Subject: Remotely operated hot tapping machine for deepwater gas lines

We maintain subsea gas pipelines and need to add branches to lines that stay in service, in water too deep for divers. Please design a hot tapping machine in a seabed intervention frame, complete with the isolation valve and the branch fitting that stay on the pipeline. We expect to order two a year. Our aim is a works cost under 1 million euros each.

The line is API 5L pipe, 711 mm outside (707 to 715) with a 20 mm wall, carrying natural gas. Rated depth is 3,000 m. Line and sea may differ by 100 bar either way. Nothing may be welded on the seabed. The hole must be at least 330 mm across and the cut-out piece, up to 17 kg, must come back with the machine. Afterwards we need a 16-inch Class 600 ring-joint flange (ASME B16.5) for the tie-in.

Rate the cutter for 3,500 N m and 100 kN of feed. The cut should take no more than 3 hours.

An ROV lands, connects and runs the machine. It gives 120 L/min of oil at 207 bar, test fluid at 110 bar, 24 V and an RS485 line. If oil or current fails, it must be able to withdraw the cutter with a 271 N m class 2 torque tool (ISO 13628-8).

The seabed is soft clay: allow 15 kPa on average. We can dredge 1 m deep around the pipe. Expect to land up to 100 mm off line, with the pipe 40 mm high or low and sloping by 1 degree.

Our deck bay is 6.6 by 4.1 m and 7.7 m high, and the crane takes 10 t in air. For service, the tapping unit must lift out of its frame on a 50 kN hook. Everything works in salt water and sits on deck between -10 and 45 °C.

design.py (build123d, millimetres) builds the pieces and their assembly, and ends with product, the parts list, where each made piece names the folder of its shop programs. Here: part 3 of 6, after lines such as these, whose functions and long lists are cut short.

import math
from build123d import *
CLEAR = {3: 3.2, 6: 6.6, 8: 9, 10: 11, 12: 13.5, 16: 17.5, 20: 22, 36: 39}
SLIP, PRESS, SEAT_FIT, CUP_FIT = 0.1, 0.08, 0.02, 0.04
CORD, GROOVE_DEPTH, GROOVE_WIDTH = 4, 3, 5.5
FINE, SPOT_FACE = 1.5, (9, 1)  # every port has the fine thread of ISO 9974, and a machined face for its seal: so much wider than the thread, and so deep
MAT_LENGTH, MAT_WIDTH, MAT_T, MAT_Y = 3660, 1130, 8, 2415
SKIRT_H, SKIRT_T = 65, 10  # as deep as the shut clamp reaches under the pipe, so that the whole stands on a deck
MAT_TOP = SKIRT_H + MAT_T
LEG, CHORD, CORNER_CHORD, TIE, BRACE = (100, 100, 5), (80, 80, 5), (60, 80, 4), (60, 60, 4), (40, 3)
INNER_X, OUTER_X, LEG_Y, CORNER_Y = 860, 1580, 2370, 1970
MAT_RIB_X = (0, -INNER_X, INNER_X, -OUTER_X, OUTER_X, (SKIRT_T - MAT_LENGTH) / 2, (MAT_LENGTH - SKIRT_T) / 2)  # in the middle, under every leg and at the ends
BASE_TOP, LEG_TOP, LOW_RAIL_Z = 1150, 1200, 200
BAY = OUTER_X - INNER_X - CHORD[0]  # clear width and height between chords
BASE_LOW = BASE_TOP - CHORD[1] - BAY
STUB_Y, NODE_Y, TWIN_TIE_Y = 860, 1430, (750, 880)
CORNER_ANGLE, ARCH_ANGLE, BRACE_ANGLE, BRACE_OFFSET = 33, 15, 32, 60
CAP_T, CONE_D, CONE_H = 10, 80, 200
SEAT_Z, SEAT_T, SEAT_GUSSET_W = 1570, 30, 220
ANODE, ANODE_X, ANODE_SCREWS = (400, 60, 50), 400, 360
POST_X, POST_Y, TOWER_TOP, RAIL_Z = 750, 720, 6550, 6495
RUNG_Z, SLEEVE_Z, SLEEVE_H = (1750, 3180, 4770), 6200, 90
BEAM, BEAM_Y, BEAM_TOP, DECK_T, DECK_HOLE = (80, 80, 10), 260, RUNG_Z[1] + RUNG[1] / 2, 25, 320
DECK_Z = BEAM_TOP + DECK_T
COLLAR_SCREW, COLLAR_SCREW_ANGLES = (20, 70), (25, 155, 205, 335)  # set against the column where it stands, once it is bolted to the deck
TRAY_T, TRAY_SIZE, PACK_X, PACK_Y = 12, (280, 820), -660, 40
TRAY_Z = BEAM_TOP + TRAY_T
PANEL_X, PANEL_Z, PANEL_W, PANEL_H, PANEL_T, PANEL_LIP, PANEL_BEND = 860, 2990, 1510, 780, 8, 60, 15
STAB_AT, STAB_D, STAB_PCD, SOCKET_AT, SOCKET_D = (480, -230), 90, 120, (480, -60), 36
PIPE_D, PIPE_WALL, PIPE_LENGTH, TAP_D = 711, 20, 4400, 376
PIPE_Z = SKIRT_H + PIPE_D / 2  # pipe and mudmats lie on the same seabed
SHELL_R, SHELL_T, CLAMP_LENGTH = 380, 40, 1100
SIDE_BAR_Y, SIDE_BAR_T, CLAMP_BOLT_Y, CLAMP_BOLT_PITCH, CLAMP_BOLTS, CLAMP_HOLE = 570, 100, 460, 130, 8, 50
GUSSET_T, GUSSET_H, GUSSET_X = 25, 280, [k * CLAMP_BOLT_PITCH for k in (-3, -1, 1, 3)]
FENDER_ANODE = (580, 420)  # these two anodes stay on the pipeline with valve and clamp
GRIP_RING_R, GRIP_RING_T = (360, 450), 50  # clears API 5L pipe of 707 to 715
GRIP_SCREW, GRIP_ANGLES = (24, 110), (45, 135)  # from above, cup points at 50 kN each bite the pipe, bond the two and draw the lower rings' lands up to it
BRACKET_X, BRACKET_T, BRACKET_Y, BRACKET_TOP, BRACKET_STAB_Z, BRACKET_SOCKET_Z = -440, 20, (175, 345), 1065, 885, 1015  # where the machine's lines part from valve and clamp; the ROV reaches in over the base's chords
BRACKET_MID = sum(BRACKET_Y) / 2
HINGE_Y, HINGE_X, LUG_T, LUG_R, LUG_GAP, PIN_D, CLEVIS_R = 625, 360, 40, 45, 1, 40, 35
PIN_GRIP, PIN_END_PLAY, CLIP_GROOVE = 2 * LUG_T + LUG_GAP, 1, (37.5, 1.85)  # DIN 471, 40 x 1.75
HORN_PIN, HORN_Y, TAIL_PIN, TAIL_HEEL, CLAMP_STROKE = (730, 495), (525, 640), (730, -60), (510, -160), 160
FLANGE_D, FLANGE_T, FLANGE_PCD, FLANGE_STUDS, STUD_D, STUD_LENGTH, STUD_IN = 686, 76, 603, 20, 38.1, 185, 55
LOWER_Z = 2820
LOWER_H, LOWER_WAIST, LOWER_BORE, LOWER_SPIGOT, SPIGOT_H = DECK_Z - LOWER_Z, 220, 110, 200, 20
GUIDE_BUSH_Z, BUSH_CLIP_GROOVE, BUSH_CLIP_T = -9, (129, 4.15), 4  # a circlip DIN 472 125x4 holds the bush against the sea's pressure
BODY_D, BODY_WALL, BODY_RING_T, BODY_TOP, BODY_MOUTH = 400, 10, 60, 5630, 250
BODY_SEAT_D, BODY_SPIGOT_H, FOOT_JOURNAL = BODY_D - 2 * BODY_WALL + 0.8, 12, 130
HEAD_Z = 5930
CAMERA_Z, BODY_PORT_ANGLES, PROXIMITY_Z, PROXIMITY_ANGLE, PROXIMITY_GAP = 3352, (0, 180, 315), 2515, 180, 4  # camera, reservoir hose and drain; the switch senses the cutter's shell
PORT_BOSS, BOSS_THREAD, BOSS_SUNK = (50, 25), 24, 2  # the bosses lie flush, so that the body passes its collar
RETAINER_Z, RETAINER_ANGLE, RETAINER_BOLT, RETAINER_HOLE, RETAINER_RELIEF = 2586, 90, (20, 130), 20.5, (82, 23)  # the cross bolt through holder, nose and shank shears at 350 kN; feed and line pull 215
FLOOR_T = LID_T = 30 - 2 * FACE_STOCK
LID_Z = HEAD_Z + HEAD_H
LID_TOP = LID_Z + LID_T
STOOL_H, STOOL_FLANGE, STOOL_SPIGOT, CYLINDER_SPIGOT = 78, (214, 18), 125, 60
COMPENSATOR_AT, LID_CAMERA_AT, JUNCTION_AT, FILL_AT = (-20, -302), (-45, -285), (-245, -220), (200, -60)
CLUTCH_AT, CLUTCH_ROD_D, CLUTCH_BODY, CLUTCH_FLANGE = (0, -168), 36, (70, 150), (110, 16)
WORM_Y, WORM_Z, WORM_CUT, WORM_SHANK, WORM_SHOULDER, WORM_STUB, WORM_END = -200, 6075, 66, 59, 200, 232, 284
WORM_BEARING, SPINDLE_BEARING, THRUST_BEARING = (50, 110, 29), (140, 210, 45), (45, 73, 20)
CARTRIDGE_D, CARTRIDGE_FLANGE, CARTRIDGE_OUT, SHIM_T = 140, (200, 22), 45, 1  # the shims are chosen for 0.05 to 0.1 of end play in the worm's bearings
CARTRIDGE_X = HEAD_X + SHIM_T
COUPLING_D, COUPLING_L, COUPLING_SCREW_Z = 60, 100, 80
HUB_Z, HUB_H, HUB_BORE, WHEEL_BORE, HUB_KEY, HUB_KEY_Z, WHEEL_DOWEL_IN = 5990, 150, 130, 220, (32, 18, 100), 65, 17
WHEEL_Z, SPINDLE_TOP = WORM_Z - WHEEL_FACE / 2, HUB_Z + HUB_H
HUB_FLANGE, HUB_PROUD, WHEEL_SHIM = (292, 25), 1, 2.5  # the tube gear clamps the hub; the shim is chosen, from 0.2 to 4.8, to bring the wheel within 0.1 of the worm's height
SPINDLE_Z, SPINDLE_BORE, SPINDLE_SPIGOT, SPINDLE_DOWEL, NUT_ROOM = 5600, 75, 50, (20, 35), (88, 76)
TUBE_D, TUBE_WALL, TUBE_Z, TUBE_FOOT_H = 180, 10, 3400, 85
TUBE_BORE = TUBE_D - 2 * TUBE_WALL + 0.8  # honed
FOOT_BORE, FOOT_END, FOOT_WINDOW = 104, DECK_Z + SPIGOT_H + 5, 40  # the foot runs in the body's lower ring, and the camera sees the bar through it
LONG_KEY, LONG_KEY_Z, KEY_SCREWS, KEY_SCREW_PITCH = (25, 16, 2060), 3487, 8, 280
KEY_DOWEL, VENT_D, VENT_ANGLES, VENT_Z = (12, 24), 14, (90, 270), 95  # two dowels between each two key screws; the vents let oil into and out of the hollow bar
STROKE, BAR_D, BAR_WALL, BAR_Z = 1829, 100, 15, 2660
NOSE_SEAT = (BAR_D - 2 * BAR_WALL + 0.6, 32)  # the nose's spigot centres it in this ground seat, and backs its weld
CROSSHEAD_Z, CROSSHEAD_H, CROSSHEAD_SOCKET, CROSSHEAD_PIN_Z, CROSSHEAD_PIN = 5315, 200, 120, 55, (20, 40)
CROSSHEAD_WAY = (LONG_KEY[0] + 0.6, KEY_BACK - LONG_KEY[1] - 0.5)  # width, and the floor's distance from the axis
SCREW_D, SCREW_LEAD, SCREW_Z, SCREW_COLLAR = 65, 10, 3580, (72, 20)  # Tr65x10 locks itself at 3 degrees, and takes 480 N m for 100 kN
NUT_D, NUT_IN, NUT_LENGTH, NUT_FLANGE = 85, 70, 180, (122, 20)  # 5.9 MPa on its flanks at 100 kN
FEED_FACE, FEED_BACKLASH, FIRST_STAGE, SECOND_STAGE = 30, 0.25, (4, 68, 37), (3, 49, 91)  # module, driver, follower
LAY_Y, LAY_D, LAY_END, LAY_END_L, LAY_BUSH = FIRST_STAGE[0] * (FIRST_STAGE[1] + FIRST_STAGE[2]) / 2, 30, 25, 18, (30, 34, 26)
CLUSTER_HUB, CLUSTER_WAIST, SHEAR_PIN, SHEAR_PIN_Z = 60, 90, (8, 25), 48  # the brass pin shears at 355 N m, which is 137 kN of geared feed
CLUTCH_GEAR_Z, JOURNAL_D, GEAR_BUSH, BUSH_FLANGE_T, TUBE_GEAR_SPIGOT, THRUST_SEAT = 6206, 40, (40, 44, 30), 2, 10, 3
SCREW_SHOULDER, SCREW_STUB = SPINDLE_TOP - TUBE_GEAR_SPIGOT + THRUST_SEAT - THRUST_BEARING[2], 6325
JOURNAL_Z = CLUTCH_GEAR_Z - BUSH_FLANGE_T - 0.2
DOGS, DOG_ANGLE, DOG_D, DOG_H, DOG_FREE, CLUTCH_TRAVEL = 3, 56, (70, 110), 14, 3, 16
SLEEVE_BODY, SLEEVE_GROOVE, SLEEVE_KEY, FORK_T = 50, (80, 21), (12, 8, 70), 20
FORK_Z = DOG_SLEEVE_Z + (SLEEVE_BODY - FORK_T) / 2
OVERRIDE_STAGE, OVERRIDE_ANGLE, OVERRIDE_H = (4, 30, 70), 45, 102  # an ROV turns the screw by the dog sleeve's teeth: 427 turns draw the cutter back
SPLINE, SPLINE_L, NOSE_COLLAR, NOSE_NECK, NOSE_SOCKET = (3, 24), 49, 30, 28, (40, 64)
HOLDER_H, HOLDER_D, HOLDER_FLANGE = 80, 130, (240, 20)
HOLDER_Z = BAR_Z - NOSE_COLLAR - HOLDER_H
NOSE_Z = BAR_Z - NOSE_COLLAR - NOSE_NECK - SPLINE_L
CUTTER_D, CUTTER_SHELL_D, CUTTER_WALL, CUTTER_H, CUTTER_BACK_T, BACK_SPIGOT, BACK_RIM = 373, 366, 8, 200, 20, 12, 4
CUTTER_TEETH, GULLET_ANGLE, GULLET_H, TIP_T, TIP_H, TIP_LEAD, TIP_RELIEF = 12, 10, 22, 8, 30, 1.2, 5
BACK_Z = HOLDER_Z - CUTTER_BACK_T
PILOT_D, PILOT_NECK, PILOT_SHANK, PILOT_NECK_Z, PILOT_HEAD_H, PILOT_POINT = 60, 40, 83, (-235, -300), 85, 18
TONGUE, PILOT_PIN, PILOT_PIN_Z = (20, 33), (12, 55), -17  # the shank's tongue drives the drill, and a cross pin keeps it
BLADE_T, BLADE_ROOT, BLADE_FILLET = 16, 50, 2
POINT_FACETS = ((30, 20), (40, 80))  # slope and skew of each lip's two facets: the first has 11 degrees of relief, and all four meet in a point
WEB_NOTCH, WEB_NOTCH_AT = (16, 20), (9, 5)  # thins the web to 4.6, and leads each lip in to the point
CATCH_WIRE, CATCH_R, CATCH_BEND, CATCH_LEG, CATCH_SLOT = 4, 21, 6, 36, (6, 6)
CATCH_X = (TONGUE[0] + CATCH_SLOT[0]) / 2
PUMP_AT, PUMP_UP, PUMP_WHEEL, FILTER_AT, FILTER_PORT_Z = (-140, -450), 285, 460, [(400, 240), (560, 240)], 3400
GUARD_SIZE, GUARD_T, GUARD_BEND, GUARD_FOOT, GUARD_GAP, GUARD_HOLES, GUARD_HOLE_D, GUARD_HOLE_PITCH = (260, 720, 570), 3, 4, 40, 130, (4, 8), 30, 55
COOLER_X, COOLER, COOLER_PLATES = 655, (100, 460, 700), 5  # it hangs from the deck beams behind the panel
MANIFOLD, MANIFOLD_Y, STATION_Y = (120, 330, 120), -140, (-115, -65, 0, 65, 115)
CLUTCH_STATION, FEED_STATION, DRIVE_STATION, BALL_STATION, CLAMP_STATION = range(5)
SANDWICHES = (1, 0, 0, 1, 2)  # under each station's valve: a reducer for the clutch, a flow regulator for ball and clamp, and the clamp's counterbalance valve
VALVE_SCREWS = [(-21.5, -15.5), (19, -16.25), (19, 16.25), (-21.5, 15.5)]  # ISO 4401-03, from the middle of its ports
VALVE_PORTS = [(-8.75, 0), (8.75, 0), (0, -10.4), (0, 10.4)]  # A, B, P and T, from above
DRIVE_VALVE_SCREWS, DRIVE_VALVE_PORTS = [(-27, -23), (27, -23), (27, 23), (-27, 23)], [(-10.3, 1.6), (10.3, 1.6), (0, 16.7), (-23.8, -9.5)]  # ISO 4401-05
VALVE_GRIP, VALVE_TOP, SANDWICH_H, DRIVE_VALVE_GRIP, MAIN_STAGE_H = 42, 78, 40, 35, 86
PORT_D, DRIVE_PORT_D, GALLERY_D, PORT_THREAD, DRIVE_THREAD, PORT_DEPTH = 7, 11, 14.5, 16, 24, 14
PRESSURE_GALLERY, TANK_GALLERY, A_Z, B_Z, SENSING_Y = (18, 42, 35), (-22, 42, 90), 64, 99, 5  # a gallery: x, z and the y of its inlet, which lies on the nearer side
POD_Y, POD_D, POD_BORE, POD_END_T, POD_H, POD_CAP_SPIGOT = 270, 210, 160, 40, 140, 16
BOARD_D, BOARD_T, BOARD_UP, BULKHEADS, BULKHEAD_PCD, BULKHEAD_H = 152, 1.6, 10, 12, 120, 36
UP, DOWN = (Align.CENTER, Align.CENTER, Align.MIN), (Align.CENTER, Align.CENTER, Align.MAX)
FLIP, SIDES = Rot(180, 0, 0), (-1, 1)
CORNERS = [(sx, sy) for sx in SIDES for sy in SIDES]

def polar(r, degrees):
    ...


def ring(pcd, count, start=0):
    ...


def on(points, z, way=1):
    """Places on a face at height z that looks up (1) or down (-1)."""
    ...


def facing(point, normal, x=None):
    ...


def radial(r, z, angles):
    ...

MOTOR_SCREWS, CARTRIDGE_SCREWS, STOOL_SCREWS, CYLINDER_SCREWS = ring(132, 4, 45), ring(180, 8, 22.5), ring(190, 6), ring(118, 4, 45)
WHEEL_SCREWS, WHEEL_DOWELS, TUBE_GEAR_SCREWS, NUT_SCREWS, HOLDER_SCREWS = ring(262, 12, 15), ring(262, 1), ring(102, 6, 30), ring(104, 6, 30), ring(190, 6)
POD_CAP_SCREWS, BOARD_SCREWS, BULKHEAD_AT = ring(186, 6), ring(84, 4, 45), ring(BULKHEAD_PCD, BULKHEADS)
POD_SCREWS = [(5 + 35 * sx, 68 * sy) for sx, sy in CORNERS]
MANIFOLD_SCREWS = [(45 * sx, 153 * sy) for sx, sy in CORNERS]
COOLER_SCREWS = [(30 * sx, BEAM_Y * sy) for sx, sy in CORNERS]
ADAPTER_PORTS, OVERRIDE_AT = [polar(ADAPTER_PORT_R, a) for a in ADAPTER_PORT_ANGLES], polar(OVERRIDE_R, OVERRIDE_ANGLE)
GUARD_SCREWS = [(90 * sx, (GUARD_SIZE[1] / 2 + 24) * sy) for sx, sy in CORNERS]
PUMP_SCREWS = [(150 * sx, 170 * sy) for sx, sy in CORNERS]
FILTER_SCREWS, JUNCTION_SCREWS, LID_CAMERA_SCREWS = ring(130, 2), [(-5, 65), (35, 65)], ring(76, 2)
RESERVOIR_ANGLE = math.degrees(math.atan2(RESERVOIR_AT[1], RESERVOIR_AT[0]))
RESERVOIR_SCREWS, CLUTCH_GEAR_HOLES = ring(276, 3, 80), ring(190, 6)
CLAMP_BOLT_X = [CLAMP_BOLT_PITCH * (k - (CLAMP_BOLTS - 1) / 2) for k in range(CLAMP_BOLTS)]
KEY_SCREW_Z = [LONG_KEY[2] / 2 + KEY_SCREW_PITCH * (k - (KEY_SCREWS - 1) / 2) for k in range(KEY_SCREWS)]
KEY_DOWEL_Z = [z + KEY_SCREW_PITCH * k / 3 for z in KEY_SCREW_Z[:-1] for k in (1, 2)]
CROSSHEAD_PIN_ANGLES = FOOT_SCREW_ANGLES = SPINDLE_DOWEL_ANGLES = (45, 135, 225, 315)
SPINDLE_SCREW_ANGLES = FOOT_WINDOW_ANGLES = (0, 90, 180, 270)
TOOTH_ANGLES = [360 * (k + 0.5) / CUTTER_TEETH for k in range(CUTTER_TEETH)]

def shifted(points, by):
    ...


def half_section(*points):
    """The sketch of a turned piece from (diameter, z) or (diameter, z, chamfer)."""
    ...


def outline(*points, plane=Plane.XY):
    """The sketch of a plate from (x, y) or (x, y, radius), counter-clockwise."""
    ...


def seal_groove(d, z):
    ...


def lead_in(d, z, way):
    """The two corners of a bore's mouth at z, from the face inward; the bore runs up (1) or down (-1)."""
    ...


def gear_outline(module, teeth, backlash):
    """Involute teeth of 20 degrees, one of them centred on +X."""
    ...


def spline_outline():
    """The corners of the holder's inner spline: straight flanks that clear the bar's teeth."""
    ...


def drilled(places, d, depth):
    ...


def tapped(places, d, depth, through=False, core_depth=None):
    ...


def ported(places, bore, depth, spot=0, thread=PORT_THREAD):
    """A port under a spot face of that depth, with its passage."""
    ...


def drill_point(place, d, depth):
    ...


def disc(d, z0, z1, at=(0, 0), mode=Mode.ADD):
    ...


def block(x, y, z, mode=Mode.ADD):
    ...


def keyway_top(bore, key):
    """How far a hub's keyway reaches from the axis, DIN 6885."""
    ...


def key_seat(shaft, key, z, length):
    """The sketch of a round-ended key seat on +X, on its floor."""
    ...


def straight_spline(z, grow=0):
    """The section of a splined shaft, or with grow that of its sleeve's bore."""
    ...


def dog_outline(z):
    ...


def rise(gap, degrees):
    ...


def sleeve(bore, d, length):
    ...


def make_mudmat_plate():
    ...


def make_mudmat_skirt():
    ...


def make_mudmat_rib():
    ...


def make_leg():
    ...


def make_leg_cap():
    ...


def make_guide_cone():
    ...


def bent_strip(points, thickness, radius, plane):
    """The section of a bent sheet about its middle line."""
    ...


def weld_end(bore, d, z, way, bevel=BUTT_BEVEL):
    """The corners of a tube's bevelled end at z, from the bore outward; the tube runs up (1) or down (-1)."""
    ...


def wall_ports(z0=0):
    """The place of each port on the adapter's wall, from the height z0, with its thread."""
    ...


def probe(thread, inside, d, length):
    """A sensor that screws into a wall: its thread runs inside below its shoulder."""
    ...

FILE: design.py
# ---------------------------------------------------------------- Spindle, drive tube and bar

def make_spindle():
    with BuildPart() as part:
        seat, first, nut, hub, top = SPINDLE_BEARING[0], BODY_TOP - SPIGOT_H - SPINDLE_Z, HEAD_Z + SPIGOT_H - SPINDLE_Z, HUB_Z - SPINDLE_Z, SPINDLE_TOP - HUB_PROUD - SPINDLE_Z
        spigot, (room, depth), end = TUBE_BORE - 0.04, NUT_ROOM, -SPINDLE_SPIGOT
        revolve(half_section((room, end, 1), (spigot, end, 1.5), (spigot, 0), (TUBE_D, 0, 1), (TUBE_D, first, 1), (seat + SEAT_FIT, first), (seat + SEAT_FIT, nut - 5), (seat - 4, nut - 5),
                             (seat - 4, nut), (seat, nut), (seat, hub, 1), (HUB_BORE - 0.06, hub), (HUB_BORE - 0.06, top, 1), (SPINDLE_BORE + 5, top, 1), (SPINDLE_BORE + 5, top - 35), (SPINDLE_BORE, top - 35),
                             (SPINDLE_BORE, end + depth), (room, end + depth)), Axis.Z)
        extrude(key_seat(HUB_BORE, HUB_KEY, hub + HUB_KEY_Z, HUB_KEY[2]), amount=HUB_KEY[1], mode=Mode.SUBTRACT)
        tapped(on(TUBE_GEAR_SCREWS, top), 12, 24)
        tapped(radial(TUBE_BORE / 2, end / 2, SPINDLE_SCREW_ANGLES), 16, 24)
        drilled(radial(TUBE_BORE / 2, end / 2, SPINDLE_DOWEL_ANGLES), SPINDLE_DOWEL[0], (TUBE_BORE - room) / 2 + 2)
    return part.part


def make_drive_tube():
    with BuildPart() as part:
        length = SPINDLE_Z - TUBE_Z
        add(sleeve(TUBE_BORE, TUBE_D, length))
        for heights, d in ((KEY_SCREW_Z, CLEAR[10]), (KEY_DOWEL_Z, KEY_DOWEL[0])):
            drilled([p for z in heights for p in radial(TUBE_D / 2, LONG_KEY_Z - TUBE_Z + z, (0, 180))], d, TUBE_WALL + 1)
        drilled(radial(TUBE_D / 2, TUBE_FOOT_H / 2, FOOT_SCREW_ANGLES) + radial(TUBE_D / 2, length - SPINDLE_SPIGOT / 2, SPINDLE_SCREW_ANGLES), CLEAR[16], TUBE_WALL + 1)
        drilled(radial(TUBE_D / 2, length - SPINDLE_SPIGOT / 2, SPINDLE_DOWEL_ANGLES), SPINDLE_DOWEL[0], TUBE_WALL + 1)
        drilled(radial(TUBE_D / 2, length - SPINDLE_SPIGOT - VENT_D, VENT_ANGLES), VENT_D, TUBE_WALL + 1)
    return part.part


def make_long_key():
    with BuildPart() as part:
        Box(LONG_KEY[1], LONG_KEY[0], LONG_KEY[2], align=UP)
        tapped([facing((LONG_KEY[1] / 2, 0, z), (1, 0, 0)) for z in KEY_SCREW_Z], 10, LONG_KEY[1], through=True)
        drilled([facing((LONG_KEY[1] / 2, 0, z), (1, 0, 0)) for z in KEY_DOWEL_Z], KEY_DOWEL[0], LONG_KEY[1])
    return part.part


def make_tube_foot():
    with BuildPart() as part:
        d, journal, end = TUBE_BORE - SLIP, FOOT_JOURNAL - 2 * SLIP, FOOT_END - TUBE_Z
        revolve(half_section((FOOT_BORE, end, 1), (journal, end, 3), (journal, -12), (TUBE_D, -12, 1), (TUBE_D, 0), (d, 0), (d, TUBE_FOOT_H, 1.5), (FOOT_BORE, TUBE_FOOT_H, 1)), Axis.Z)
        tapped(radial(TUBE_BORE / 2, TUBE_FOOT_H / 2, FOOT_SCREW_ANGLES), 16, (TUBE_BORE - FOOT_BORE) / 2 + 2, through=True)
        drilled(radial(FOOT_JOURNAL / 2, CAMERA_Z - TUBE_Z, FOOT_WINDOW_ANGLES), FOOT_WINDOW, (FOOT_JOURNAL - FOOT_BORE) / 2 + 5)
    return part.part


def make_crosshead():
    with BuildPart() as part:
        d, socket, (width, floor) = TUBE_BORE - 0.4, BAR_D + SLIP, CROSSHEAD_WAY
        revolve(half_section((socket, 0, 1), (d, 0, 2), (d, CROSSHEAD_H, 2), (NUT_D, CROSSHEAD_H, 1), (NUT_D, CROSSHEAD_H - NUT_IN - 1), (SCREW_D + 5, CROSSHEAD_H - NUT_IN - 1),
                             (SCREW_D + 5, CROSSHEAD_SOCKET), (socket, CROSSHEAD_SOCKET)), Axis.Z)
        with PolarLocations(floor, 4):  # two ways run on the keys, two let the oil pass
            Box(TUBE_D / 2, width, CROSSHEAD_H, align=(Align.MIN, Align.CENTER, Align.MIN), mode=Mode.SUBTRACT)
        drilled(radial(floor, VENT_Z, VENT_ANGLES), VENT_D, floor - BAR_D / 2 + 2)
        tapped(on(NUT_SCREWS, CROSSHEAD_H), 10, 24)
        drilled(radial(TUBE_BORE / 2, CROSSHEAD_PIN_Z, CROSSHEAD_PIN_ANGLES), CROSSHEAD_PIN[0], 35)
    return part.part


def make_boring_bar():
    with BuildPart() as part:
        add(sleeve(BAR_D - 2 * BAR_WALL, BAR_D, CROSSHEAD_Z + CROSSHEAD_SOCKET - BAR_Z))
        drilled(on([(0, 0)], 0, -1), *NOSE_SEAT)
        drilled(radial(BAR_D / 2, CROSSHEAD_Z + CROSSHEAD_PIN_Z - BAR_Z, CROSSHEAD_PIN_ANGLES), CROSSHEAD_PIN[0], BAR_WALL + 3)
        drilled(radial(BAR_D / 2, CROSSHEAD_Z + VENT_Z - BAR_Z, VENT_ANGLES), VENT_D, BAR_WALL + 3)
    return part.part


def nose_blank():
    """(diameter, z) of the bar's nose above its spline. Its bevel opens the bar's whole wall to the weld, which is tempered and ground flush."""
    neck, spigot, collar, seam = SPLINE[0] * (SPLINE[1] - 3), NOSE_SEAT[0] - 0.06, SPLINE_L + NOSE_NECK, BAR_Z - NOSE_Z
    end = seam + NOSE_SEAT[1] - 2
    return [(neck, SPLINE_L), (neck, collar), (BAR_D - 3, collar), (BAR_D - 1, collar + 1), *weld_end(spigot, BAR_D - 1, seam, -1, 45)[::-1], (spigot, end - 2), (spigot - 4, end), (0, end)]


def make_bar_nose():
    with BuildPart() as part:
        extrude(gear_outline(*SPLINE, 0.1), amount=SPLINE_L)
        revolve(half_section((0, SPLINE_L), *nose_blank()), Axis.Z)
        drilled(on([(0, 0)], 0, -1), *NOSE_SOCKET)
        drilled(radial(BAR_D / 2, RETAINER_Z - NOSE_Z, [RETAINER_ANGLE]), RETAINER_HOLE, BAR_D)
    return part.part


def make_feed_screw():
    with BuildPart() as part:  # its ends come machined to order
        journal, step, shoulder, stub = THRUST_BEARING[0], JOURNAL_Z - SCREW_Z, SCREW_SHOULDER - SCREW_Z, SCREW_STUB - SCREW_Z
        clip, (groove, width), (collar, t) = CLUTCH_GEAR_Z + FEED_FACE + 0.3 - SCREW_Z, CLIP_GROOVE, SCREW_COLLAR
        revolve(half_section((0, 0), (SCREW_D, 0, 4), (SCREW_D, shoulder - t), (collar, shoulder - t, 2), (collar, shoulder), (journal, shoulder), (journal, step, 0.5),
                             (JOURNAL_D - 0.06, step), (JOURNAL_D - 0.06, clip), (groove, clip), (groove, clip + width),
                             (JOURNAL_D - 0.06, clip + width), (JOURNAL_D - 0.06, stub, 1), (0, stub)), Axis.Z)
        extrude(straight_spline(stub), amount=COUPLING_L / 2 + 1)
        for turn in (0, 180):
            extrude(Rot(0, 0, turn) * key_seat(JOURNAL_D, SLEEVE_KEY, stub - 5 - SLEEVE_KEY[2] / 2, SLEEVE_KEY[2]), amount=SLEEVE_KEY[1], mode=Mode.SUBTRACT)
    return part.part


def make_feed_nut():
    with BuildPart() as part:
        (flange, t), d = NUT_FLANGE, NUT_D - SLIP
        revolve(half_section((SCREW_D, -NUT_IN), (d, -NUT_IN, 1), (d, 0), (flange, 0), (flange, t), (d, t), (d, NUT_LENGTH - NUT_IN, 1), (SCREW_D, NUT_LENGTH - NUT_IN)), Axis.Z)
        drilled(on(NUT_SCREWS, t), CLEAR[10], t)
    return part.part


def make_tube_gear():
    with BuildPart() as part:
        extrude(gear_outline(*FIRST_STAGE[:2], FEED_BACKLASH), amount=FEED_FACE)
        revolve(half_section((0, -TUBE_GEAR_SPIGOT), (SPINDLE_BORE + 5 - SLIP, -TUBE_GEAR_SPIGOT, 1), (SPINDLE_BORE + 5 - SLIP, 0), (0, 0)), Axis.Z)
        disc(THRUST_BEARING[0] + 5, -TUBE_GEAR_SPIGOT, FEED_FACE, mode=Mode.SUBTRACT)
        drilled([Pos(0, 0, FEED_FACE), Pos(0, 0, -TUBE_GEAR_SPIGOT) * FLIP], THRUST_BEARING[1] + 3 * SLIP, THRUST_SEAT)
        drilled(on(TUBE_GEAR_SCREWS, FEED_FACE), CLEAR[12], FEED_FACE)
    return part.part


def make_cluster_gear():
    with BuildPart() as part:
        top = CLUTCH_GEAR_Z + FEED_FACE - SPINDLE_TOP
        extrude(gear_outline(FIRST_STAGE[0], FIRST_STAGE[2], FEED_BACKLASH), amount=FEED_FACE)
        revolve(half_section((0, FEED_FACE), (CLUSTER_HUB - 0.04, FEED_FACE), (CLUSTER_HUB - 0.04, top, 1), (0, top)), Axis.Z)
        disc(LAY_BUSH[1], 0, top, mode=Mode.SUBTRACT)
        drilled(radial(CLUSTER_HUB / 2, SHEAR_PIN_Z, [0]), SHEAR_PIN[0], CLUSTER_HUB / 2)
    return part.part


def make_cluster_pinion():
    with BuildPart() as part:
        upper = CLUTCH_GEAR_Z - SPINDLE_TOP
        disc(CLUSTER_WAIST, FEED_FACE, upper)
        extrude(Pos(0, 0, upper) * gear_outline(*SECOND_STAGE[:2], FEED_BACKLASH), amount=FEED_FACE)
        disc(CLUSTER_HUB, FEED_FACE, upper + FEED_FACE, mode=Mode.SUBTRACT)
        drilled(radial(CLUSTER_WAIST / 2, SHEAR_PIN_Z, [0]), SHEAR_PIN[0], CLUSTER_WAIST / 2)
    return part.part


def make_shear_pin():
    return dowel(SHEAR_PIN[0] + 0.04, SHEAR_PIN[1])


def make_clutch_gear():
    with BuildPart() as part:
        extrude(gear_outline(SECOND_STAGE[0], SECOND_STAGE[2], FEED_BACKLASH), amount=FEED_FACE)
        extrude(dog_outline(FEED_FACE), amount=DOG_H)
        disc(GEAR_BUSH[1], 0, FEED_FACE, mode=Mode.SUBTRACT)
        drilled(on(CLUTCH_GEAR_HOLES, FEED_FACE), 9, FEED_FACE)  # lets the oil pass
    return part.part


def sleeve_blank():
    """(diameter, z) of the dog sleeve under its teeth."""
    (groove, width), d = SLEEVE_GROOVE, DOG_D[1]
    return [(d, 0), (d, (SLEEVE_BODY - width) / 2), (groove, (SLEEVE_BODY - width) / 2), (groove, (SLEEVE_BODY + width) / 2)]


def make_dog_sleeve():
    with BuildPart() as part:
        teeth, reach = sleeve_blank()[-1][1], keyway_top(JOURNAL_D, SLEEVE_KEY)
        revolve(half_section((0, 0), *sleeve_blank(), (0, teeth)), Axis.Z)
        extrude(Pos(0, 0, teeth) * gear_outline(OVERRIDE_STAGE[0], OVERRIDE_STAGE[2], FEED_BACKLASH), amount=SLEEVE_BODY - teeth)
        extrude(dog_outline(0), amount=-DOG_H)
        revolve(half_section((0, 0), (JOURNAL_D + 2, 0), (JOURNAL_D, 1), (JOURNAL_D, SLEEVE_BODY), (0, SLEEVE_BODY)), Axis.Z, mode=Mode.SUBTRACT)
        block((-reach, reach), (-SLEEVE_KEY[0] / 2 - 0.05, SLEEVE_KEY[0] / 2 + 0.05), (0, SLEEVE_BODY), Mode.SUBTRACT)
        drilled(on(CLUTCH_GEAR_HOLES, SLEEVE_BODY), 9, SLEEVE_BODY - teeth)  # lets the oil pass
    return part.part


def make_clutch_fork():
    with BuildPart() as part:
        reach, jaw = math.hypot(*CLUTCH_AT), SLEEVE_GROOVE[0] / 2 + 2
        extrude(outline((-20, -65, 8), (50, -65, 40), (reach + 30, -45, 25), (reach + 30, 45, 25), (50, 65, 40), (-20, 65, 8)), amount=FORK_T)
        disc(2 * jaw, 0, FORK_T, mode=Mode.SUBTRACT)
        block((-30, 0), (-jaw, jaw), (0, FORK_T), Mode.SUBTRACT)
        drilled(on([(reach, 0)], FORK_T), CLEAR[16], FORK_T)
    return part.part


def make_clutch_cylinder():
    with BuildPart() as part:
        (side, t), (d, height) = CLUTCH_FLANGE, CLUTCH_BODY
        with BuildSketch():
            RectangleRounded(side, side, 12)
        extrude(amount=t)
        revolve(half_section((0, -12), (CYLINDER_SPIGOT - SLIP, -12, 1), (CYLINDER_SPIGOT - SLIP, t), (d, t), (d, height, 4), (0, height)), Axis.Z)
        disc(CLUTCH_ROD_D + SLIP, -12, height, mode=Mode.SUBTRACT)
        drilled(on(CYLINDER_SCREWS, t), CLEAR[10], t)
    return part.part

def make_clutch_rod():
    with BuildPart() as part:
        top = LID_TOP + CLUTCH_BODY[1] + 30 - FORK_Z - FORK_T
        disc(CLUTCH_ROD_D, 0, top)
        block((0, math.dist(CLUTCH_AT, LID_CAMERA_AT)), (-14, 14), (top - 8, top))  # the flag that the camera reads
        tapped(on([(0, 0)], 0, -1), 16, 28)
    return part.part


def make_layshaft():
    with BuildPart() as part:
        collar, top = SPINDLE_TOP - BUSH_FLANGE_T - HEAD_Z - FLOOR_T, LID_Z - HEAD_Z - FLOOR_T
        revolve(half_section((0, -LAY_END_L), (LAY_END + 0.04, -LAY_END_L, 1), (LAY_END + 0.04, 0), (58, 0), (58, collar), (LAY_D - 0.06, collar), (LAY_D - 0.06, top - 2, 1), (LAY_END - 0.06, top - 2),
                             (LAY_END - 0.06, top + LAY_END_L - 3, 1.5), (0, top + LAY_END_L - 3)), Axis.Z)
    return part.part


def make_layshaft_spacer():
    with BuildPart() as part:
        h = LID_Z - CLUTCH_GEAR_Z - FEED_FACE - BUSH_FLANGE_T - 1
        revolve(half_section((LAY_D + 0.3, 0, 0.5), (42, 0, 0.5), (42, h, 0.5), (LAY_D + 0.3, h, 0.5)), Axis.Z)
    return part.part


def flanged_bush(bore, d, length):
    with BuildPart() as part:
        revolve(half_section((bore, -BUSH_FLANGE_T), (d + 8, -BUSH_FLANGE_T), (d + 8, 0), (d, 0), (d, length, 0.5), (bore, length)), Axis.Z)
    return part.part


def bearing_ring(size, outer):
    """One ring of a radial bearing, with half of the rollers' room."""
    bore, d, width = size
    middle = (bore + d) / 2 + 0.1 * (d - bore)
    return sleeve(middle + 0.1, d, width) if outer else sleeve(bore, middle, width)


def thrust_washer(housing):
    """One half of a thrust bearing; the housing's half clears the shaft."""
    bore, d, height = THRUST_BEARING
    return sleeve(bore + 2 * housing, d, height / 2)


def lock_nut(thread, d, height):
    with BuildPart() as part:
        add(sleeve(thread, d, height))
        with PolarLocations(d / 2, 4):
            Box(d / 15, d / 12, height, align=UP, mode=Mode.SUBTRACT)
    return part.part


def circlip(groove, d, t):
    with BuildPart() as part:
        add(sleeve(groove, d, t))
        block((0, d / 2), (-2.5, 2.5), (0, t), Mode.SUBTRACT)
    return part.part


def make_circlip():
    return circlip(CLIP_GROOVE[0], 52, 1.75)


def parallel_key(shaft, key, length):
    with BuildPart() as part:
        extrude(key_seat(shaft, key, 0, length), amount=key[1])
    return part.part


# ---------------------------------------------------------------- Cutter

def make_cutter_holder():
    with BuildPart() as part:
        (flange, t), (relief, width), level = HOLDER_FLANGE, RETAINER_RELIEF, RETAINER_Z - HOLDER_Z
        revolve(half_section((0, 0), (flange, 0, 1), (flange, t, 2), (HOLDER_D, t), (HOLDER_D, HOLDER_H, 4), (0, HOLDER_H)), Axis.Z)
        extrude(outline(*spline_outline()), amount=HOLDER_H, mode=Mode.SUBTRACT)
        drilled(on(HOLDER_SCREWS, t), CLEAR[16], t)
        near, far = radial(HOLDER_D / 2, level, (RETAINER_ANGLE, RETAINER_ANGLE + 180))
        disc(relief, level - width / 2, level + width / 2, mode=Mode.SUBTRACT)
        drilled([near], RETAINER_HOLE, HOLDER_D / 2)
        tapped([far], RETAINER_BOLT[0], HOLDER_D / 2, through=True)
    return part.part


def make_cutter_back():
    with BuildPart() as part:
        bore, spigot, register, top = NOSE_SOCKET[0] + SLIP, CUTTER_SHELL_D - 2 * CUTTER_WALL - SLIP, HOLDER_FLANGE[0] + SLIP, CUTTER_BACK_T + BACK_RIM
        revolve(half_section((bore, 0, 1), (spigot, 0, 1), (spigot, BACK_SPIGOT), (CUTTER_SHELL_D, BACK_SPIGOT), (CUTTER_SHELL_D, top, 2), (register, top, 1), (register, CUTTER_BACK_T), (bore, CUTTER_BACK_T)), Axis.Z)
        tapped(on(HOLDER_SCREWS, CUTTER_BACK_T), 16, CUTTER_BACK_T, through=True)
        drilled(on(ring(295, 6, 30), top), 40, top)  # lets chips and fluid out
    return part.part


def make_cutter_shell():
    with BuildPart() as part:
        add(sleeve(CUTTER_SHELL_D - 2 * CUTTER_WALL, CUTTER_SHELL_D, CUTTER_H + BACK_SPIGOT))
        with BuildSketch():
            for a in TOOTH_ANGLES:
                Polygon(polar(100, a - GULLET_ANGLE), polar(CUTTER_D, a - GULLET_ANGLE), polar(CUTTER_D, a), polar(100, a), align=None)
        extrude(amount=GULLET_H, mode=Mode.SUBTRACT)
    return part.part


def cutter_tip(overhang, height):
    """A carbide tip, relieved behind its edge and at both sides; its back lies on the gullet's wall."""
    with BuildPart() as part:
        middle, front = (CUTTER_SHELL_D - CUTTER_WALL) / 2, CUTTER_WALL / 2 + overhang
        back = front - rise(TIP_T, TIP_RELIEF)
        extrude(outline((middle - front, -TIP_T), (middle + front, -TIP_T), (middle + back, 0), (middle - back, 0)), amount=-height)
        split(bisect_by=Plane((0, -TIP_T, -height), z_dir=(0, -2, TIP_T)), keep=Keep.TOP)
    return part.part


def make_wide_tip():
    return cutter_tip((CUTTER_D - CUTTER_SHELL_D) / 2, TIP_H)


def make_narrow_tip():
    return cutter_tip(0, TIP_H + TIP_LEAD)


def shank_blank():
    (upper, lower), spigot = PILOT_NECK_Z, NOSE_SOCKET[0] - 0.06
    end = lower - TONGUE[1]
    return [(0, end), (PILOT_NECK - 2, end), (PILOT_NECK, end + 1), (PILOT_NECK, upper), (PILOT_D - 0.5, upper + 10), (PILOT_D - 0.5, 0), (spigot, 0), (spigot, PILOT_SHANK - 2), (spigot - 4, PILOT_SHANK), (0, PILOT_SHANK)]


def make_pilot_shank():
    with BuildPart() as part:
        (width, depth), shoulder, (tongue, length) = CATCH_SLOT, PILOT_NECK_Z[1], TONGUE
        revolve(half_section(*shank_blank()), Axis.Z)
        with Locations(*on(ring(tongue + PILOT_NECK, 2), shoulder)):
            Box(PILOT_NECK, PILOT_NECK, length, align=DOWN, mode=Mode.SUBTRACT)
        with Locations(*on(ring(2 * CATCH_X, 2), shoulder)):
            Box(width, PILOT_NECK, depth, align=UP, mode=Mode.SUBTRACT)
        drilled(radial(tongue / 2, shoulder + PILOT_PIN_Z, [0]), PILOT_PIN[0], tongue)
        drilled(radial(PILOT_NECK / 2, RETAINER_Z - BACK_Z, [RETAINER_ANGLE]), RETAINER_HOLE, PILOT_NECK)
    return part.part


def pilot_blank():
    point = -PILOT_HEAD_H - PILOT_POINT
    return [(0, point), (PILOT_D / 3, point), (PILOT_D, point + PILOT_POINT / 2), (PILOT_D, 0), (0, 0)]


def point_facets():
    """The slope of each facet of the point, and the direction in which it rises."""
    return [(slope, skew + s * 90) for slope, skew in POINT_FACETS for s in SIDES]


def make_pilot_drill():
    with BuildPart() as part:  # a spade drill
        revolve(half_section(*pilot_blank()), Axis.Z)
        point = -PILOT_HEAD_H - PILOT_POINT
        cheek = outline((BLADE_T / 2, point), (PILOT_D, point), (PILOT_D, -BLADE_ROOT), (BLADE_T / 2, -BLADE_ROOT, BLADE_FILLET), plane=Plane.XZ)
        notch = outline((0, point), (WEB_NOTCH[0] / 2, point), (WEB_NOTCH[0] / 2, point + WEB_NOTCH[1], BLADE_FILLET), (0, point + WEB_NOTCH[1]), plane=Plane.XZ)
        for turn in (Rot(0, 0, 0), Rot(0, 0, 180)):
            extrude(turn * cheek, amount=PILOT_D, both=True, mode=Mode.SUBTRACT)
            revolve(turn * Pos(*WEB_NOTCH_AT) * notch, (turn * Pos(*WEB_NOTCH_AT)).z_axis, mode=Mode.SUBTRACT)
        for slope, way in point_facets():
            split(bisect_by=Plane((0, 0, point), z_dir=(*polar(-rise(1, slope), way), 1)), keep=Keep.TOP)
        half = (TONGUE[0] + SLIP) / 2
        extrude(outline((-half, 0), (-half, -TONGUE[1] - BLADE_FILLET, BLADE_FILLET), (half, -TONGUE[1] - BLADE_FILLET, BLADE_FILLET), (half, 0), plane=Plane.XZ), amount=PILOT_D, both=True, mode=Mode.SUBTRACT)
        drilled(radial(PILOT_D / 2, PILOT_PIN_Z, [0]), PILOT_PIN[0], PILOT_D)
    return part.part


def make_coupon_catch():
    with BuildPart() as part:
        with BuildLine() as path:
            FilletPolyline((CATCH_LEG, -CATCH_R), (0, -CATCH_R), (0, CATCH_R), (CATCH_LEG, CATCH_R), radius=CATCH_BEND)
        with BuildSketch(Plane.YZ.offset(CATCH_LEG)):
            with Locations((-CATCH_R, 0)):
                Circle(CATCH_WIRE / 2)
        sweep(path=path.wire())
    return part.part


# ---------------------------------------------------------------- Pump unit, valve pack and pod

def make_pump_unit():
    with BuildPart() as part:
        block((-180, 180), (-190, 190), (0, 16))
        block((-120, 120), (-110, 110), (16, PUMP_UP))
        case = outline((-165, PUMP_UP - 170, 50), (165, PUMP_UP - 170, 50), (165, PUMP_UP + 190, 70), (-165, PUMP_UP + 190, 70), plane=Plane.YZ.offset(-135))
        extrude(case, amount=270)
        for d, x0, x1 in ((220, -200, -135), (260, 135, 270), (PUMP_WHEEL + 24, 270, 290), (PUMP_WHEEL, 290, 380), (PUMP_WHEEL + 24, 315, 327), (150, 380, 400), (60, 400, 440)):
            with Locations(facing((x0, 0, PUMP_UP), (1, 0, 0))):
                Cylinder(d / 2, x1 - x0, align=UP)
        with Locations(facing((380, 0, PUMP_UP), (1, 0, 0))):
            with PolarLocations(PUMP_WHEEL / 2 - 25, 12, 15):
                Cylinder(10, 10, align=UP)
        with Locations(facing((0, -165, PUMP_UP), (0, -1, 0), (1, 0, 0))):  # inspection cover
            Box(230, 220, 8, align=UP)
            with GridLocations(190, 180, 2, 2):
                Cylinder(12, 18, align=UP)
        with Locations((0, 0, PUMP_UP + 190)):  # plugs of the case drain
            with GridLocations(140, 0, 2, 1):
                Cylinder(22, 14, align=UP)
        drilled(on(PUMP_SCREWS, 16), CLEAR[12], 16)
    return part.part


def make_oil_filter():
    with BuildPart() as part:
        port = FILTER_PORT_Z - DECK_Z
        with BuildSketch():
            SlotOverall(152, 60)
        extrude(amount=10)
        disc(90, 10, port - 30)
        block((-45, 45), (-55, 55), (port - 30, port + 30))
        disc(30, port + 30, port + 55)
        drilled(on(FILTER_SCREWS, 10), CLEAR[8], 10)
    return part.part


def make_oil_cooler():
    with BuildPart() as part:  # pillow plates between two headers, under a hanger
        x, y, z = COOLER
        block((-x / 2, x / 2), (-BEAM_Y - 30, BEAM_Y + 30), (-6, 0))
        with Locations((0, 0, -6)):
            with GridLocations((x - 10) / (COOLER_PLATES - 1), 0, COOLER_PLATES, 1):
                Box(10, y, z, align=DOWN)
        with Locations(*((0, s * (y / 2 - 40), -110) for s in SIDES)):
            Cylinder(20, x + 20, rotation=(0, 90, 0))
        drilled(on(COOLER_SCREWS, 0), CLEAR[10], 6)
    return part.part


def valve_faces():
    """Each station's y, its ports with their diameter and outer thread, and its screws with their thread."""
    small, large = (VALVE_PORTS, PORT_D, PORT_THREAD, VALVE_SCREWS, 5), (DRIVE_VALVE_PORTS, DRIVE_PORT_D, DRIVE_THREAD, DRIVE_VALVE_SCREWS, 6)
    return [(y, *(large if k == DRIVE_STATION else small)) for k, y in enumerate(STATION_Y)]


def manifold_ports():
    """The work ports, the inlets, the galleries' ends and the sensing port: place, thread, bore, and how far that runs in."""
    x, y, _ = (v / 2 for v in MANIFOLD)
    work = [(facing((x, at + v, z), (1, 0, 0)), thread, d + 1, x - u + 2) for at, ports, d, thread, *_ in valve_faces() for (u, v), z in zip(ports, (A_Z, B_Z))]
    inlets = [(facing((s * x, at, z), (s, 0, 0), (0, 1, 0)), DRIVE_THREAD, GALLERY_D - 0.5, x - s * gallery) for s, (gallery, z, at) in zip(SIDES, (TANK_GALLERY, PRESSURE_GALLERY))]
    ends = [(facing((gallery, s * y, z), (0, s, 0), (0, 0, -1)), PORT_THREAD, GALLERY_D, y + 2) for s in SIDES for gallery, z, _ in (PRESSURE_GALLERY, TANK_GALLERY)]
    return work, inlets, ends, [(facing((-x, SENSING_Y, A_Z), (-1, 0, 0)), PORT_THREAD, PORT_D + 1, x + DRIVE_VALVE_PORTS[0][0] + 1)]


def manifold_risers():
    """The bores from the valves' faces down to the ports and galleries: place, diameter and depth."""
    top, out = MANIFOLD[2], []
    for y, ports, d, *_ in valve_faces():
        out += [(Pos(u, y + v, top), d, top - z) for (u, v), z in zip(ports, (A_Z, B_Z))]
        for (u, v), (x, z, _) in zip(ports[2:], (PRESSURE_GALLERY, TANK_GALLERY)):
            way = Vector(u - x, 0, top - z).normalized()
            out.append((facing(Vector(u, y + v, top) + 2 * way, way), d, math.hypot(u - x, top - z) + 2))
    return out


def make_manifold():
    with BuildPart() as part:
        Box(*MANIFOLD, align=UP)
        for place, thread, bore, depth in (port for ports in manifold_ports() for port in ports):
            ported([place], bore, depth, SPOT_FACE[1], thread)
            drill_point(place, bore, depth)
        for place, d, depth in manifold_risers():
            drilled([place], d, depth)
            drill_point(place, d, depth)
        for y, *_, screws, d in valve_faces():
            tapped(on(shifted(screws, (0, y)), MANIFOLD[2]), d, 2 * d + 1)
        drilled(on(MANIFOLD_SCREWS, MANIFOLD[2]), CLEAR[8], MANIFOLD[2])
    return part.part


def make_solenoid_valve():
    with BuildPart() as part:
        block((-34, 34), (-23, 23), (0, VALVE_GRIP))
        block((-13, 13), (-20, 20), (VALVE_GRIP, VALVE_TOP))
        with Locations((0, 0, 24)):
            Cylinder(21, 210, rotation=(0, 90, 0))
        drilled(on(VALVE_SCREWS, VALVE_GRIP + 4), 5.5, VALVE_GRIP + 4)
        drilled(on(VALVE_SCREWS, VALVE_GRIP + 4), 10, 4)
    return part.part


def make_drive_valve():
    with BuildPart() as part:  # a main stage with its pilot valve on top
        block((-60, 60), (-35, 35), (0, DRIVE_VALVE_GRIP))
        block((-95, 95), (-17, 17), (10, MAIN_STAGE_H))
        block((-21, 21), (-23, 23), (DRIVE_VALVE_GRIP, MAIN_STAGE_H + VALVE_GRIP))
        block((-13, 13), (-20, 20), (MAIN_STAGE_H + VALVE_GRIP, MAIN_STAGE_H + VALVE_TOP))
        with Locations((0, 0, MAIN_STAGE_H + 24)):
            Cylinder(17, 210, rotation=(0, 90, 0))
        drilled(on(DRIVE_VALVE_SCREWS, DRIVE_VALVE_GRIP), CLEAR[6], DRIVE_VALVE_GRIP)
    return part.part


def make_sandwich_valve():
    with BuildPart() as part:
        block((-45, 34), (-23, 23), (0, SANDWICH_H))
        with Locations(facing((-45, 0, SANDWICH_H / 2), (-1, 0, 0))):
            Cylinder(13, 60, align=UP)
        drilled(on(VALVE_SCREWS, SANDWICH_H), 5.5, SANDWICH_H)
    return part.part


def screw_plug(thread, length, flats):
    with BuildPart() as part:
        disc(thread, -length, 0)
        with BuildSketch():
            RegularPolygon(flats / 2, 6, major_radius=False)
        extrude(amount=flats / 3)
    return part.part


def guard_holes():
    """(x, height) of the perforations."""
    across, up = GUARD_HOLES
    return [(GUARD_HOLE_PITCH * (i - (across - 1) / 2), GUARD_SIZE[2] / 2 + GUARD_HOLE_PITCH * (k - (up - 1) / 2)) for i in range(across) for k in range(up)]


def make_guard_hood():
    with BuildPart() as part:
        width, length, height = GUARD_SIZE
        y, z, toe = (length - GUARD_T) / 2, height - GUARD_T / 2, length / 2 + GUARD_FOOT
        line = [(-toe, GUARD_T / 2), (-y, GUARD_T / 2), (-y, z), (y, z), (y, GUARD_T / 2), (toe, GUARD_T / 2)]
        extrude(bent_strip(line, GUARD_T, GUARD_BEND, Plane.YZ), amount=width / 2 - GUARD_T, both=True)
        drilled([facing((x, s * length / 2, z), (0, s, 0)) for s in SIDES for x, z in guard_holes()], GUARD_HOLE_D, GUARD_T)
        drilled(on(GUARD_SCREWS, GUARD_T), CLEAR[8], GUARD_T)
    return part.part


def make_guard_side():
    with BuildPart() as part:
        y, top = GUARD_SIZE[1] / 2, GUARD_SIZE[2]
        extrude(outline((-y, GUARD_GAP), (y, GUARD_GAP), (y, top, 7), (-y, top, 7)), amount=GUARD_T)
    return part.part


def make_pod_housing():
    with BuildPart() as part:
        revolve(half_section((0, 0), (POD_D, 0, 2), (POD_D, POD_H, 1), *lead_in(POD_BORE, POD_H, -1), (POD_BORE, POD_END_T), (0, POD_END_T)), Axis.Z)
        tapped(on(POD_CAP_SCREWS, POD_H), 6, 14)
        tapped(on(POD_SCREWS, 0, -1), 8, 16)
        tapped(on(BOARD_SCREWS, POD_END_T), 3, 8)
    return part.part


def make_pod_cap():
    with BuildPart() as part:
        top = POD_END_T - POD_CAP_SPIGOT + 10
        revolve(half_section((0, -POD_CAP_SPIGOT), (POD_BORE - SLIP, -POD_CAP_SPIGOT, 1.5), *seal_groove(POD_BORE, -POD_CAP_SPIGOT / 2), (POD_BORE - SLIP, 0), (POD_D, 0, 1), (POD_D, top, 2), (0, top)), Axis.Z)
        drilled(on(POD_CAP_SCREWS, top), CLEAR[6], top)
        drilled(on(BULKHEAD_AT, top), 12, 18)
        drilled(on(BULKHEAD_AT, top), 12 - FINE, top + POD_CAP_SPIGOT)
    return part.part


def make_bulkhead_connector():
    return probe(12, 14, 22, BULKHEAD_H)


def make_board_spacer():
    with BuildPart() as part:
        with BuildSketch():
            RegularPolygon(2.75, 6, major_radius=False)
        extrude(amount=BOARD_UP)
        disc(3, -6, 0)
        drilled(on([(0, 0)], BOARD_UP), 3, 7)
    return part.part


def make_control_board():
    with BuildPart() as part:
        disc(BOARD_D, 0, BOARD_T)
        drilled(on(BOARD_SCREWS, BOARD_T), CLEAR[3], BOARD_T)
    return part.part


# ---------------------------------------------------------------- Standard parts

def cap_screw(d, length):
    """ISO 4762."""
    with BuildPart() as part:
        head = {3: 5.5, 5: 8.5, 6: 10, 8: 13, 10: 16, 12: 18, 16: 24, 20: 30}[d]
        revolve(half_section((0, -length), (d, -length, 0.1 * d), (d, 0), (head, 0), (head, d, 0.1 * d), (0, d)), Axis.Z)
        with BuildSketch(Plane.XY.offset(d)):
            RegularPolygon(0.42 * d, 6, major_radius=False)
        extrude(amount=-0.55 * d, mode=Mode.SUBTRACT)
    return part.part


def set_screw(d, length):
    """ISO 4026."""
    with BuildPart() as part:
        revolve(half_section((0, -length), (d, -length, 0.15 * d), (d, 0), (0, 0)), Axis.Z)
        with BuildSketch():
            RegularPolygon(d / 4, 6, major_radius=False)
        extrude(amount=-d / 2, mode=Mode.SUBTRACT)
    return part.part


def dowel(d, length):
    """ISO 2338."""
    with BuildPart() as part:
        revolve(half_section((0, 0), (d, 0, d / 10), (d, length, d / 10), (0, length)), Axis.Z)
    return part.part


def o_ring(spigot):
    with BuildPart() as part:
        Torus(spigot / 2 - GROOVE_DEPTH + CORD / 2, CORD / 2)
    return part.part


# ---------------------------------------------------------------- Placing

COPIES = {}


def put(name, piece, *places):
    """The copies of a piece, kept by name for the joins and the order."""
    made = [place * piece for place in places]
    for copy in made:
        kind = COPIES.setdefault(name, {})
        kind[f"{name}-{len(kind) + 1}"] = copy
    return made


def spanning(a, b, seat=None):
    """A member's place between two points; seat is the normal of the faces that its mitred ends lie on."""
    a, b = Vector(a), Vector(b)
    way = (b - a).normalized()
    if seat:
        normal = Vector(seat) * math.copysign(1, way.dot(Vector(seat)))
        return facing((a + b) / 2, way, way * way.dot(normal) - normal)
    return facing((a + b) / 2, way, (1, 0, 0) if abs(way.Z) > 0.9 else Vector(0, 0, 1).cross(way))


def quartered(a, b, seat=None):
    return [spanning((sx * a[0], sy * a[1], a[2]), (sx * b[0], sy * b[1], b[2]), seat) for sx, sy in CORNERS]


def along_x(y, z):
    return spanning((-1, y, z), (1, y, z))


def along_y(x, z):
    return spanning((x, -1, z), (x, 1, z))


def at_posts(z):
    return [Pos(sx * POST_X, sy * POST_Y, z) for sx, sy in CORNERS]


def handed(z):
    """A plate under each tower post, turned over where the corner is of the other hand."""
    return [facing((sx * POST_X, sy * POST_Y, z + SEAT_T * (sx != sy)), (0, 0, sx * sy), (sx, 0, 0)) for sx, sy in CORNERS]


def upright(point, way, thickness, up=1):
    """A plate standing centred on a point, with its X along way."""
    normal = Vector(way).normalized().cross(Vector(0, 0, up))
    return facing(Vector(point) - normal * thickness / 2, normal, way)


def across_pipe(x, thickness, side=1, up=1, y=0):
    return upright((x, y, PIPE_Z), (0, side, 0), thickness, up)


def within(place, places):
    return [place * p for p in places]


def copies(*kinds):
    return [name for kind in kinds for name in COPIES.get(kind, [kind])]


def shape(name):
    return COPIES[name.rpartition("-")[0]][name]


def touching(join, kinds, others=None):
    """A join between every two of these copies that touch."""
    boxes = {name: shape(name).bounding_box(optimal=False) for name in copies(*kinds, *(others or ()))}
    near = lambda a, b: all(p <= q + 0.3 for one, two in ((a, b), (b, a)) for p, q in zip(boxes[one].min, boxes[two].max))
    first = copies(*kinds)
    pairs = [(a, b) for k, a in enumerate(first) for b in (copies(*others) if others else first[k + 1:])]
    return [[a, b, join] for a, b in pairs if near(a, b) and shape(a).distance_to(shape(b)) < 0.3]


def bring(kinds, way, travel, **words):
    return [{"put": copies(*([kinds] if isinstance(kinds, str) else kinds)), "from": list(way), "travel": travel, **words}]


def lower(travel, *kinds):
    """Each kind in a step of its own, from above."""
    return [step for kind in kinds for step in bring(kind, (0, 0, 1), travel)]


def axial(kinds, travel, sense=1):
    """Copies that go in along their own axes, a step for each direction."""
    ways = {}
    for name in copies(*([kinds] if isinstance(kinds, str) else kinds)):
        ways.setdefault(tuple(round(sense * v, 4) + 0 for v in shape(name).location.z_axis.direction), []).append(name)
    return [step for way, names in ways.items() for step in bring(names, way, travel)]


def singly(kinds, travel):
    """Copies round a column, one at a time."""
    return [step for name in copies(*([kinds] if isinstance(kinds, str) else kinds)) for step in axial(name, travel)]


def group(name, first, *steps):
    return [{"group": name, "steps": [{"put": copies(first)}, *(step for some in steps for step in some)]}]


def run(d, *corners, finish="black rubber", end="frame"):
    """A hose or cable along straight lines, with bends of 3.5 diameters."""
    points = [Vector(c) for c in corners]
    ways = [(b - a).normalized() for a, b in zip(points, points[1:])]
    through = [(points[0], ways[0])]
    for corner, before, after in zip(points[1:], ways, ways[1:]):
        back = 3.5 * d * math.tan(math.radians(before.get_angle(after)) / 2)
        through += [(corner - before * back, before), (corner + after * back, after)]
    through.append((points[-1], ways[-1]))
    return {"d": d, "finish": finish, "through": [[end if k == len(through) - 1 else "frame", [round(v, 1) for v in p], [round(v, 3) for v in w]] for k, (p, w) in enumerate(through)]}


def thread(male, d, pitch, z0, z1, at=(0, 0)):
    return {"male": male, "d": d, "pitch": pitch, "from": [*at, z0], "to": [*at, z1]}


def made(material, finish, *names, **words):
    return {name: {"folder": name.lower().replace(" ", "_"), "material": material, "finish": finish, **words} for name in names}


def bought(what, *names, finish="stainless steel", material="stainless steel 316", **words):
    return {name: {"bought": what, "finish": finish, "material": material, **words} for name in names}


if __name__ == "__main__":
    half = CHORD[0] / 2
    low, high, inner, outer = BASE_LOW + half, BASE_TOP - half, INNER_X + half, OUTER_X - half
    trusses, levels, lean = (INNER_X, OUTER_X), (BASE_TOP, BASE_LOW), rise(BAY, BRACE_ANGLE)
    corner_x, corner_y, corner_run = (INNER_X + OUTER_X) / 2, (LEG_Y + CORNER_Y) / 2, (OUTER_X - INNER_X - LEG[0]) / 2
    feet = ((INNER_X, LEG_Y), (OUTER_X, CORNER_Y))
    pipe, panel, pack = Pos(0, 0, PIPE_Z), facing((PANEL_X, 0, PANEL_Z), (1, 0, 0), (0, 1, 0)), Pos(PACK_X, PACK_Y, TRAY_Z)
    manifold, pod, pump = Pos(PACK_X, MANIFOLD_Y, TRAY_Z), Pos(PACK_X, POD_Y, TRAY_Z), Pos(*PUMP_AT, DECK_Z)
    pod_lid = POD_H + POD_END_T - POD_CAP_SPIGOT + 10
    reservoir_turn = Rot(0, 0, RESERVOIR_ANGLE)
    worm = facing((0, WORM_Y, WORM_Z), (1, 0, 0), (0, 1, 0)) * Rot(0, 0, 180)  # a thread lies in a gap of the wheel
    cartridges = [facing((s * CARTRIDGE_X, WORM_Y, WORM_Z), (s, 0, 0), (0, 0, 1)) for s in SIDES]
    drive_motor, bucket = within(cartridges[0], [Pos(0, 0, CARTRIDGE_OUT)]) + within(cartridges[1], [Pos(0, 0, CARTRIDGE_OUT)])
    feed_motor, lay, fork = Pos(0, 0, LID_TOP + STOOL_H), Pos(0, LAY_Y, SPINDLE_TOP) * Rot(0, 0, 90), Pos(0, 0, FORK_Z) * Rot(0, 0, -90)
    gear_top, nut_z, thrust = CLUTCH_GEAR_Z + FEED_FACE, CROSSHEAD_Z + CROSSHEAD_H, THRUST_BEARING[2]
    spindle_bearings = [Pos(0, 0, BODY_TOP - SPIGOT_H), Pos(0, 0, HEAD_Z + SPIGOT_H - SPINDLE_BEARING[2])]
    worm_bearings = [worm * FLIP * Pos(0, 0, WORM_SHOULDER), worm * Pos(0, 0, WORM_SHOULDER)]
    coupling, override, feed_bucket = worm * FLIP * Pos(0, 0, WORM_STUB), Pos(*OVERRIDE_AT, LID_TOP), Pos(*OVERRIDE_AT, LID_TOP + OVERRIDE_H)
    pinion_turn = OVERRIDE_ANGLE + 180 + (180 + OVERRIDE_ANGLE * OVERRIDE_STAGE[2]) / OVERRIDE_STAGE[1]
    flag_turn = math.degrees(math.atan2(LID_CAMERA_AT[1] - CLUTCH_AT[1], LID_CAMERA_AT[0] - CLUTCH_AT[0]))
    tips = [Pos(0, 0, BACK_Z - CUTTER_H + GULLET_H) * Rot(0, 0, a) for a in TOOTH_ANGLES]
    studs, ports = ring(FLANGE_PCD, FLANGE_STUDS, 9), manifold_ports()
    bolts = [(x, s * CLAMP_BOLT_Y) for s in SIDES for x in CLAMP_BOLT_X]
    horn_pin, tail_pin = ((0, y, PIPE_Z + z) for y, z in (HORN_PIN, TAIL_PIN))
    pins = [facing((s * (HINGE_X - LUG_T / 2), HINGE_Y, PIPE_Z), (s, 0, 0)) for s in SIDES] + [facing((-PIN_GRIP / 2, y, z), (1, 0, 0)) for _, y, z in (horn_pin, tail_pin)]
    bosses, (proximity_port, access_port) = radial(BODY_D / 2 - BOSS_SUNK, CAMERA_Z, BODY_PORT_ANGLES), (place * Pos(0, 0, -BOSS_SUNK) for place, _ in wall_ports())
    bleed, test, relief, drill_port = on(ADAPTER_PORTS, LOWER_Z)
    at_feet = lambda points, z: on([(sx * (POST_X + x), sy * (POST_Y + y)) for sx, sy in CORNERS for x, y in points], z)
    grip_rings = [across_pipe(s * (CLAMP_LENGTH + GRIP_RING_T) / 2, GRIP_RING_T) for s in SIDES]
    grips = [p for grip in grip_rings for p in within(grip, radial(PIPE_D / 2 + GRIP_SCREW[1], GRIP_RING_T / 2, GRIP_ANGLES))]
    fenders, collar_screws = [across_pipe(x, GUSSET_T) for x in GUSSET_X[1:3]], lambda r: radial(r, RUNG_Z[2], COLLAR_SCREW_ANGLES)
    on_station = lambda k, level=0: manifold * Pos(0, STATION_Y[k], MANIFOLD[2] + level * SANDWICH_H)
    valve_screws = lambda k: within(on_station(k, SANDWICHES[k]), on(VALVE_SCREWS, VALVE_GRIP))
    anodes = on([(sx * ANODE_X, sy * STUB_Y) for sx, sy in CORNERS], BASE_LOW - half, -1) + [facing((s * (GUSSET_X[2] + GUSSET_T / 2), FENDER_ANODE[0], PIPE_Z + FENDER_ANODE[1]), (s, 0, 0), (0, 0, 1)) for s in SIDES]
    on_bracket = lambda z: facing((BRACKET_X - BRACKET_T / 2, BRACKET_MID, PIPE_Z + z), (-1, 0, 0), (0, 1, 0))
    stabs, sockets = [panel * Pos(*STAB_AT, PANEL_T), on_bracket(BRACKET_STAB_Z)], [panel * Pos(*SOCKET_AT, PANEL_T), on_bracket(BRACKET_SOCKET_Z)]
    in_bush = lambda d, width, groove, z: Pos(0, 0, LOWER_Z + GUIDE_BUSH_Z + z + (groove - width) / 2)
    spot_faced, cooler = Pos(0, 0, -SPOT_FACE[1]), Pos(COOLER_X, 0, BEAM_TOP - BEAM[1])

    assembly = Compound(children=[
        *put("Mudmat plate", make_mudmat_plate(), *(Pos(sx * MAT_LENGTH / 4, sy * MAT_Y, SKIRT_H) for sx, sy in CORNERS)),  # Mudmat plate
        *put("Mudmat skirt", make_mudmat_skirt(), *(along_x(s * MAT_Y + e * (MAT_WIDTH - SKIRT_T) / 2, SKIRT_H / 2) for s, e in CORNERS)),  # Mudmat skirt
        *put("Mudmat rib", make_mudmat_rib(), *(Pos(0, s * MAT_Y, 0) * along_y(x, SKIRT_H / 2) for s in SIDES for x in MAT_RIB_X)),  # Mudmat rib
        *put("Leg", make_leg(), *(p for x, y in feet for p in quartered((x, y, MAT_TOP), (x, y, LEG_TOP)))),  # Leg
        *put("Leg cap", make_leg_cap(), *(Pos(sx * x, sy * y, LEG_TOP) for x, y in feet for sx, sy in CORNERS)),  # Leg cap
        *put("Guide cone", make_guide_cone(), *(Pos(sx * INNER_X, sy * LEG_Y, LEG_TOP + CAP_T) for sx, sy in CORNERS)),  # Guide cone
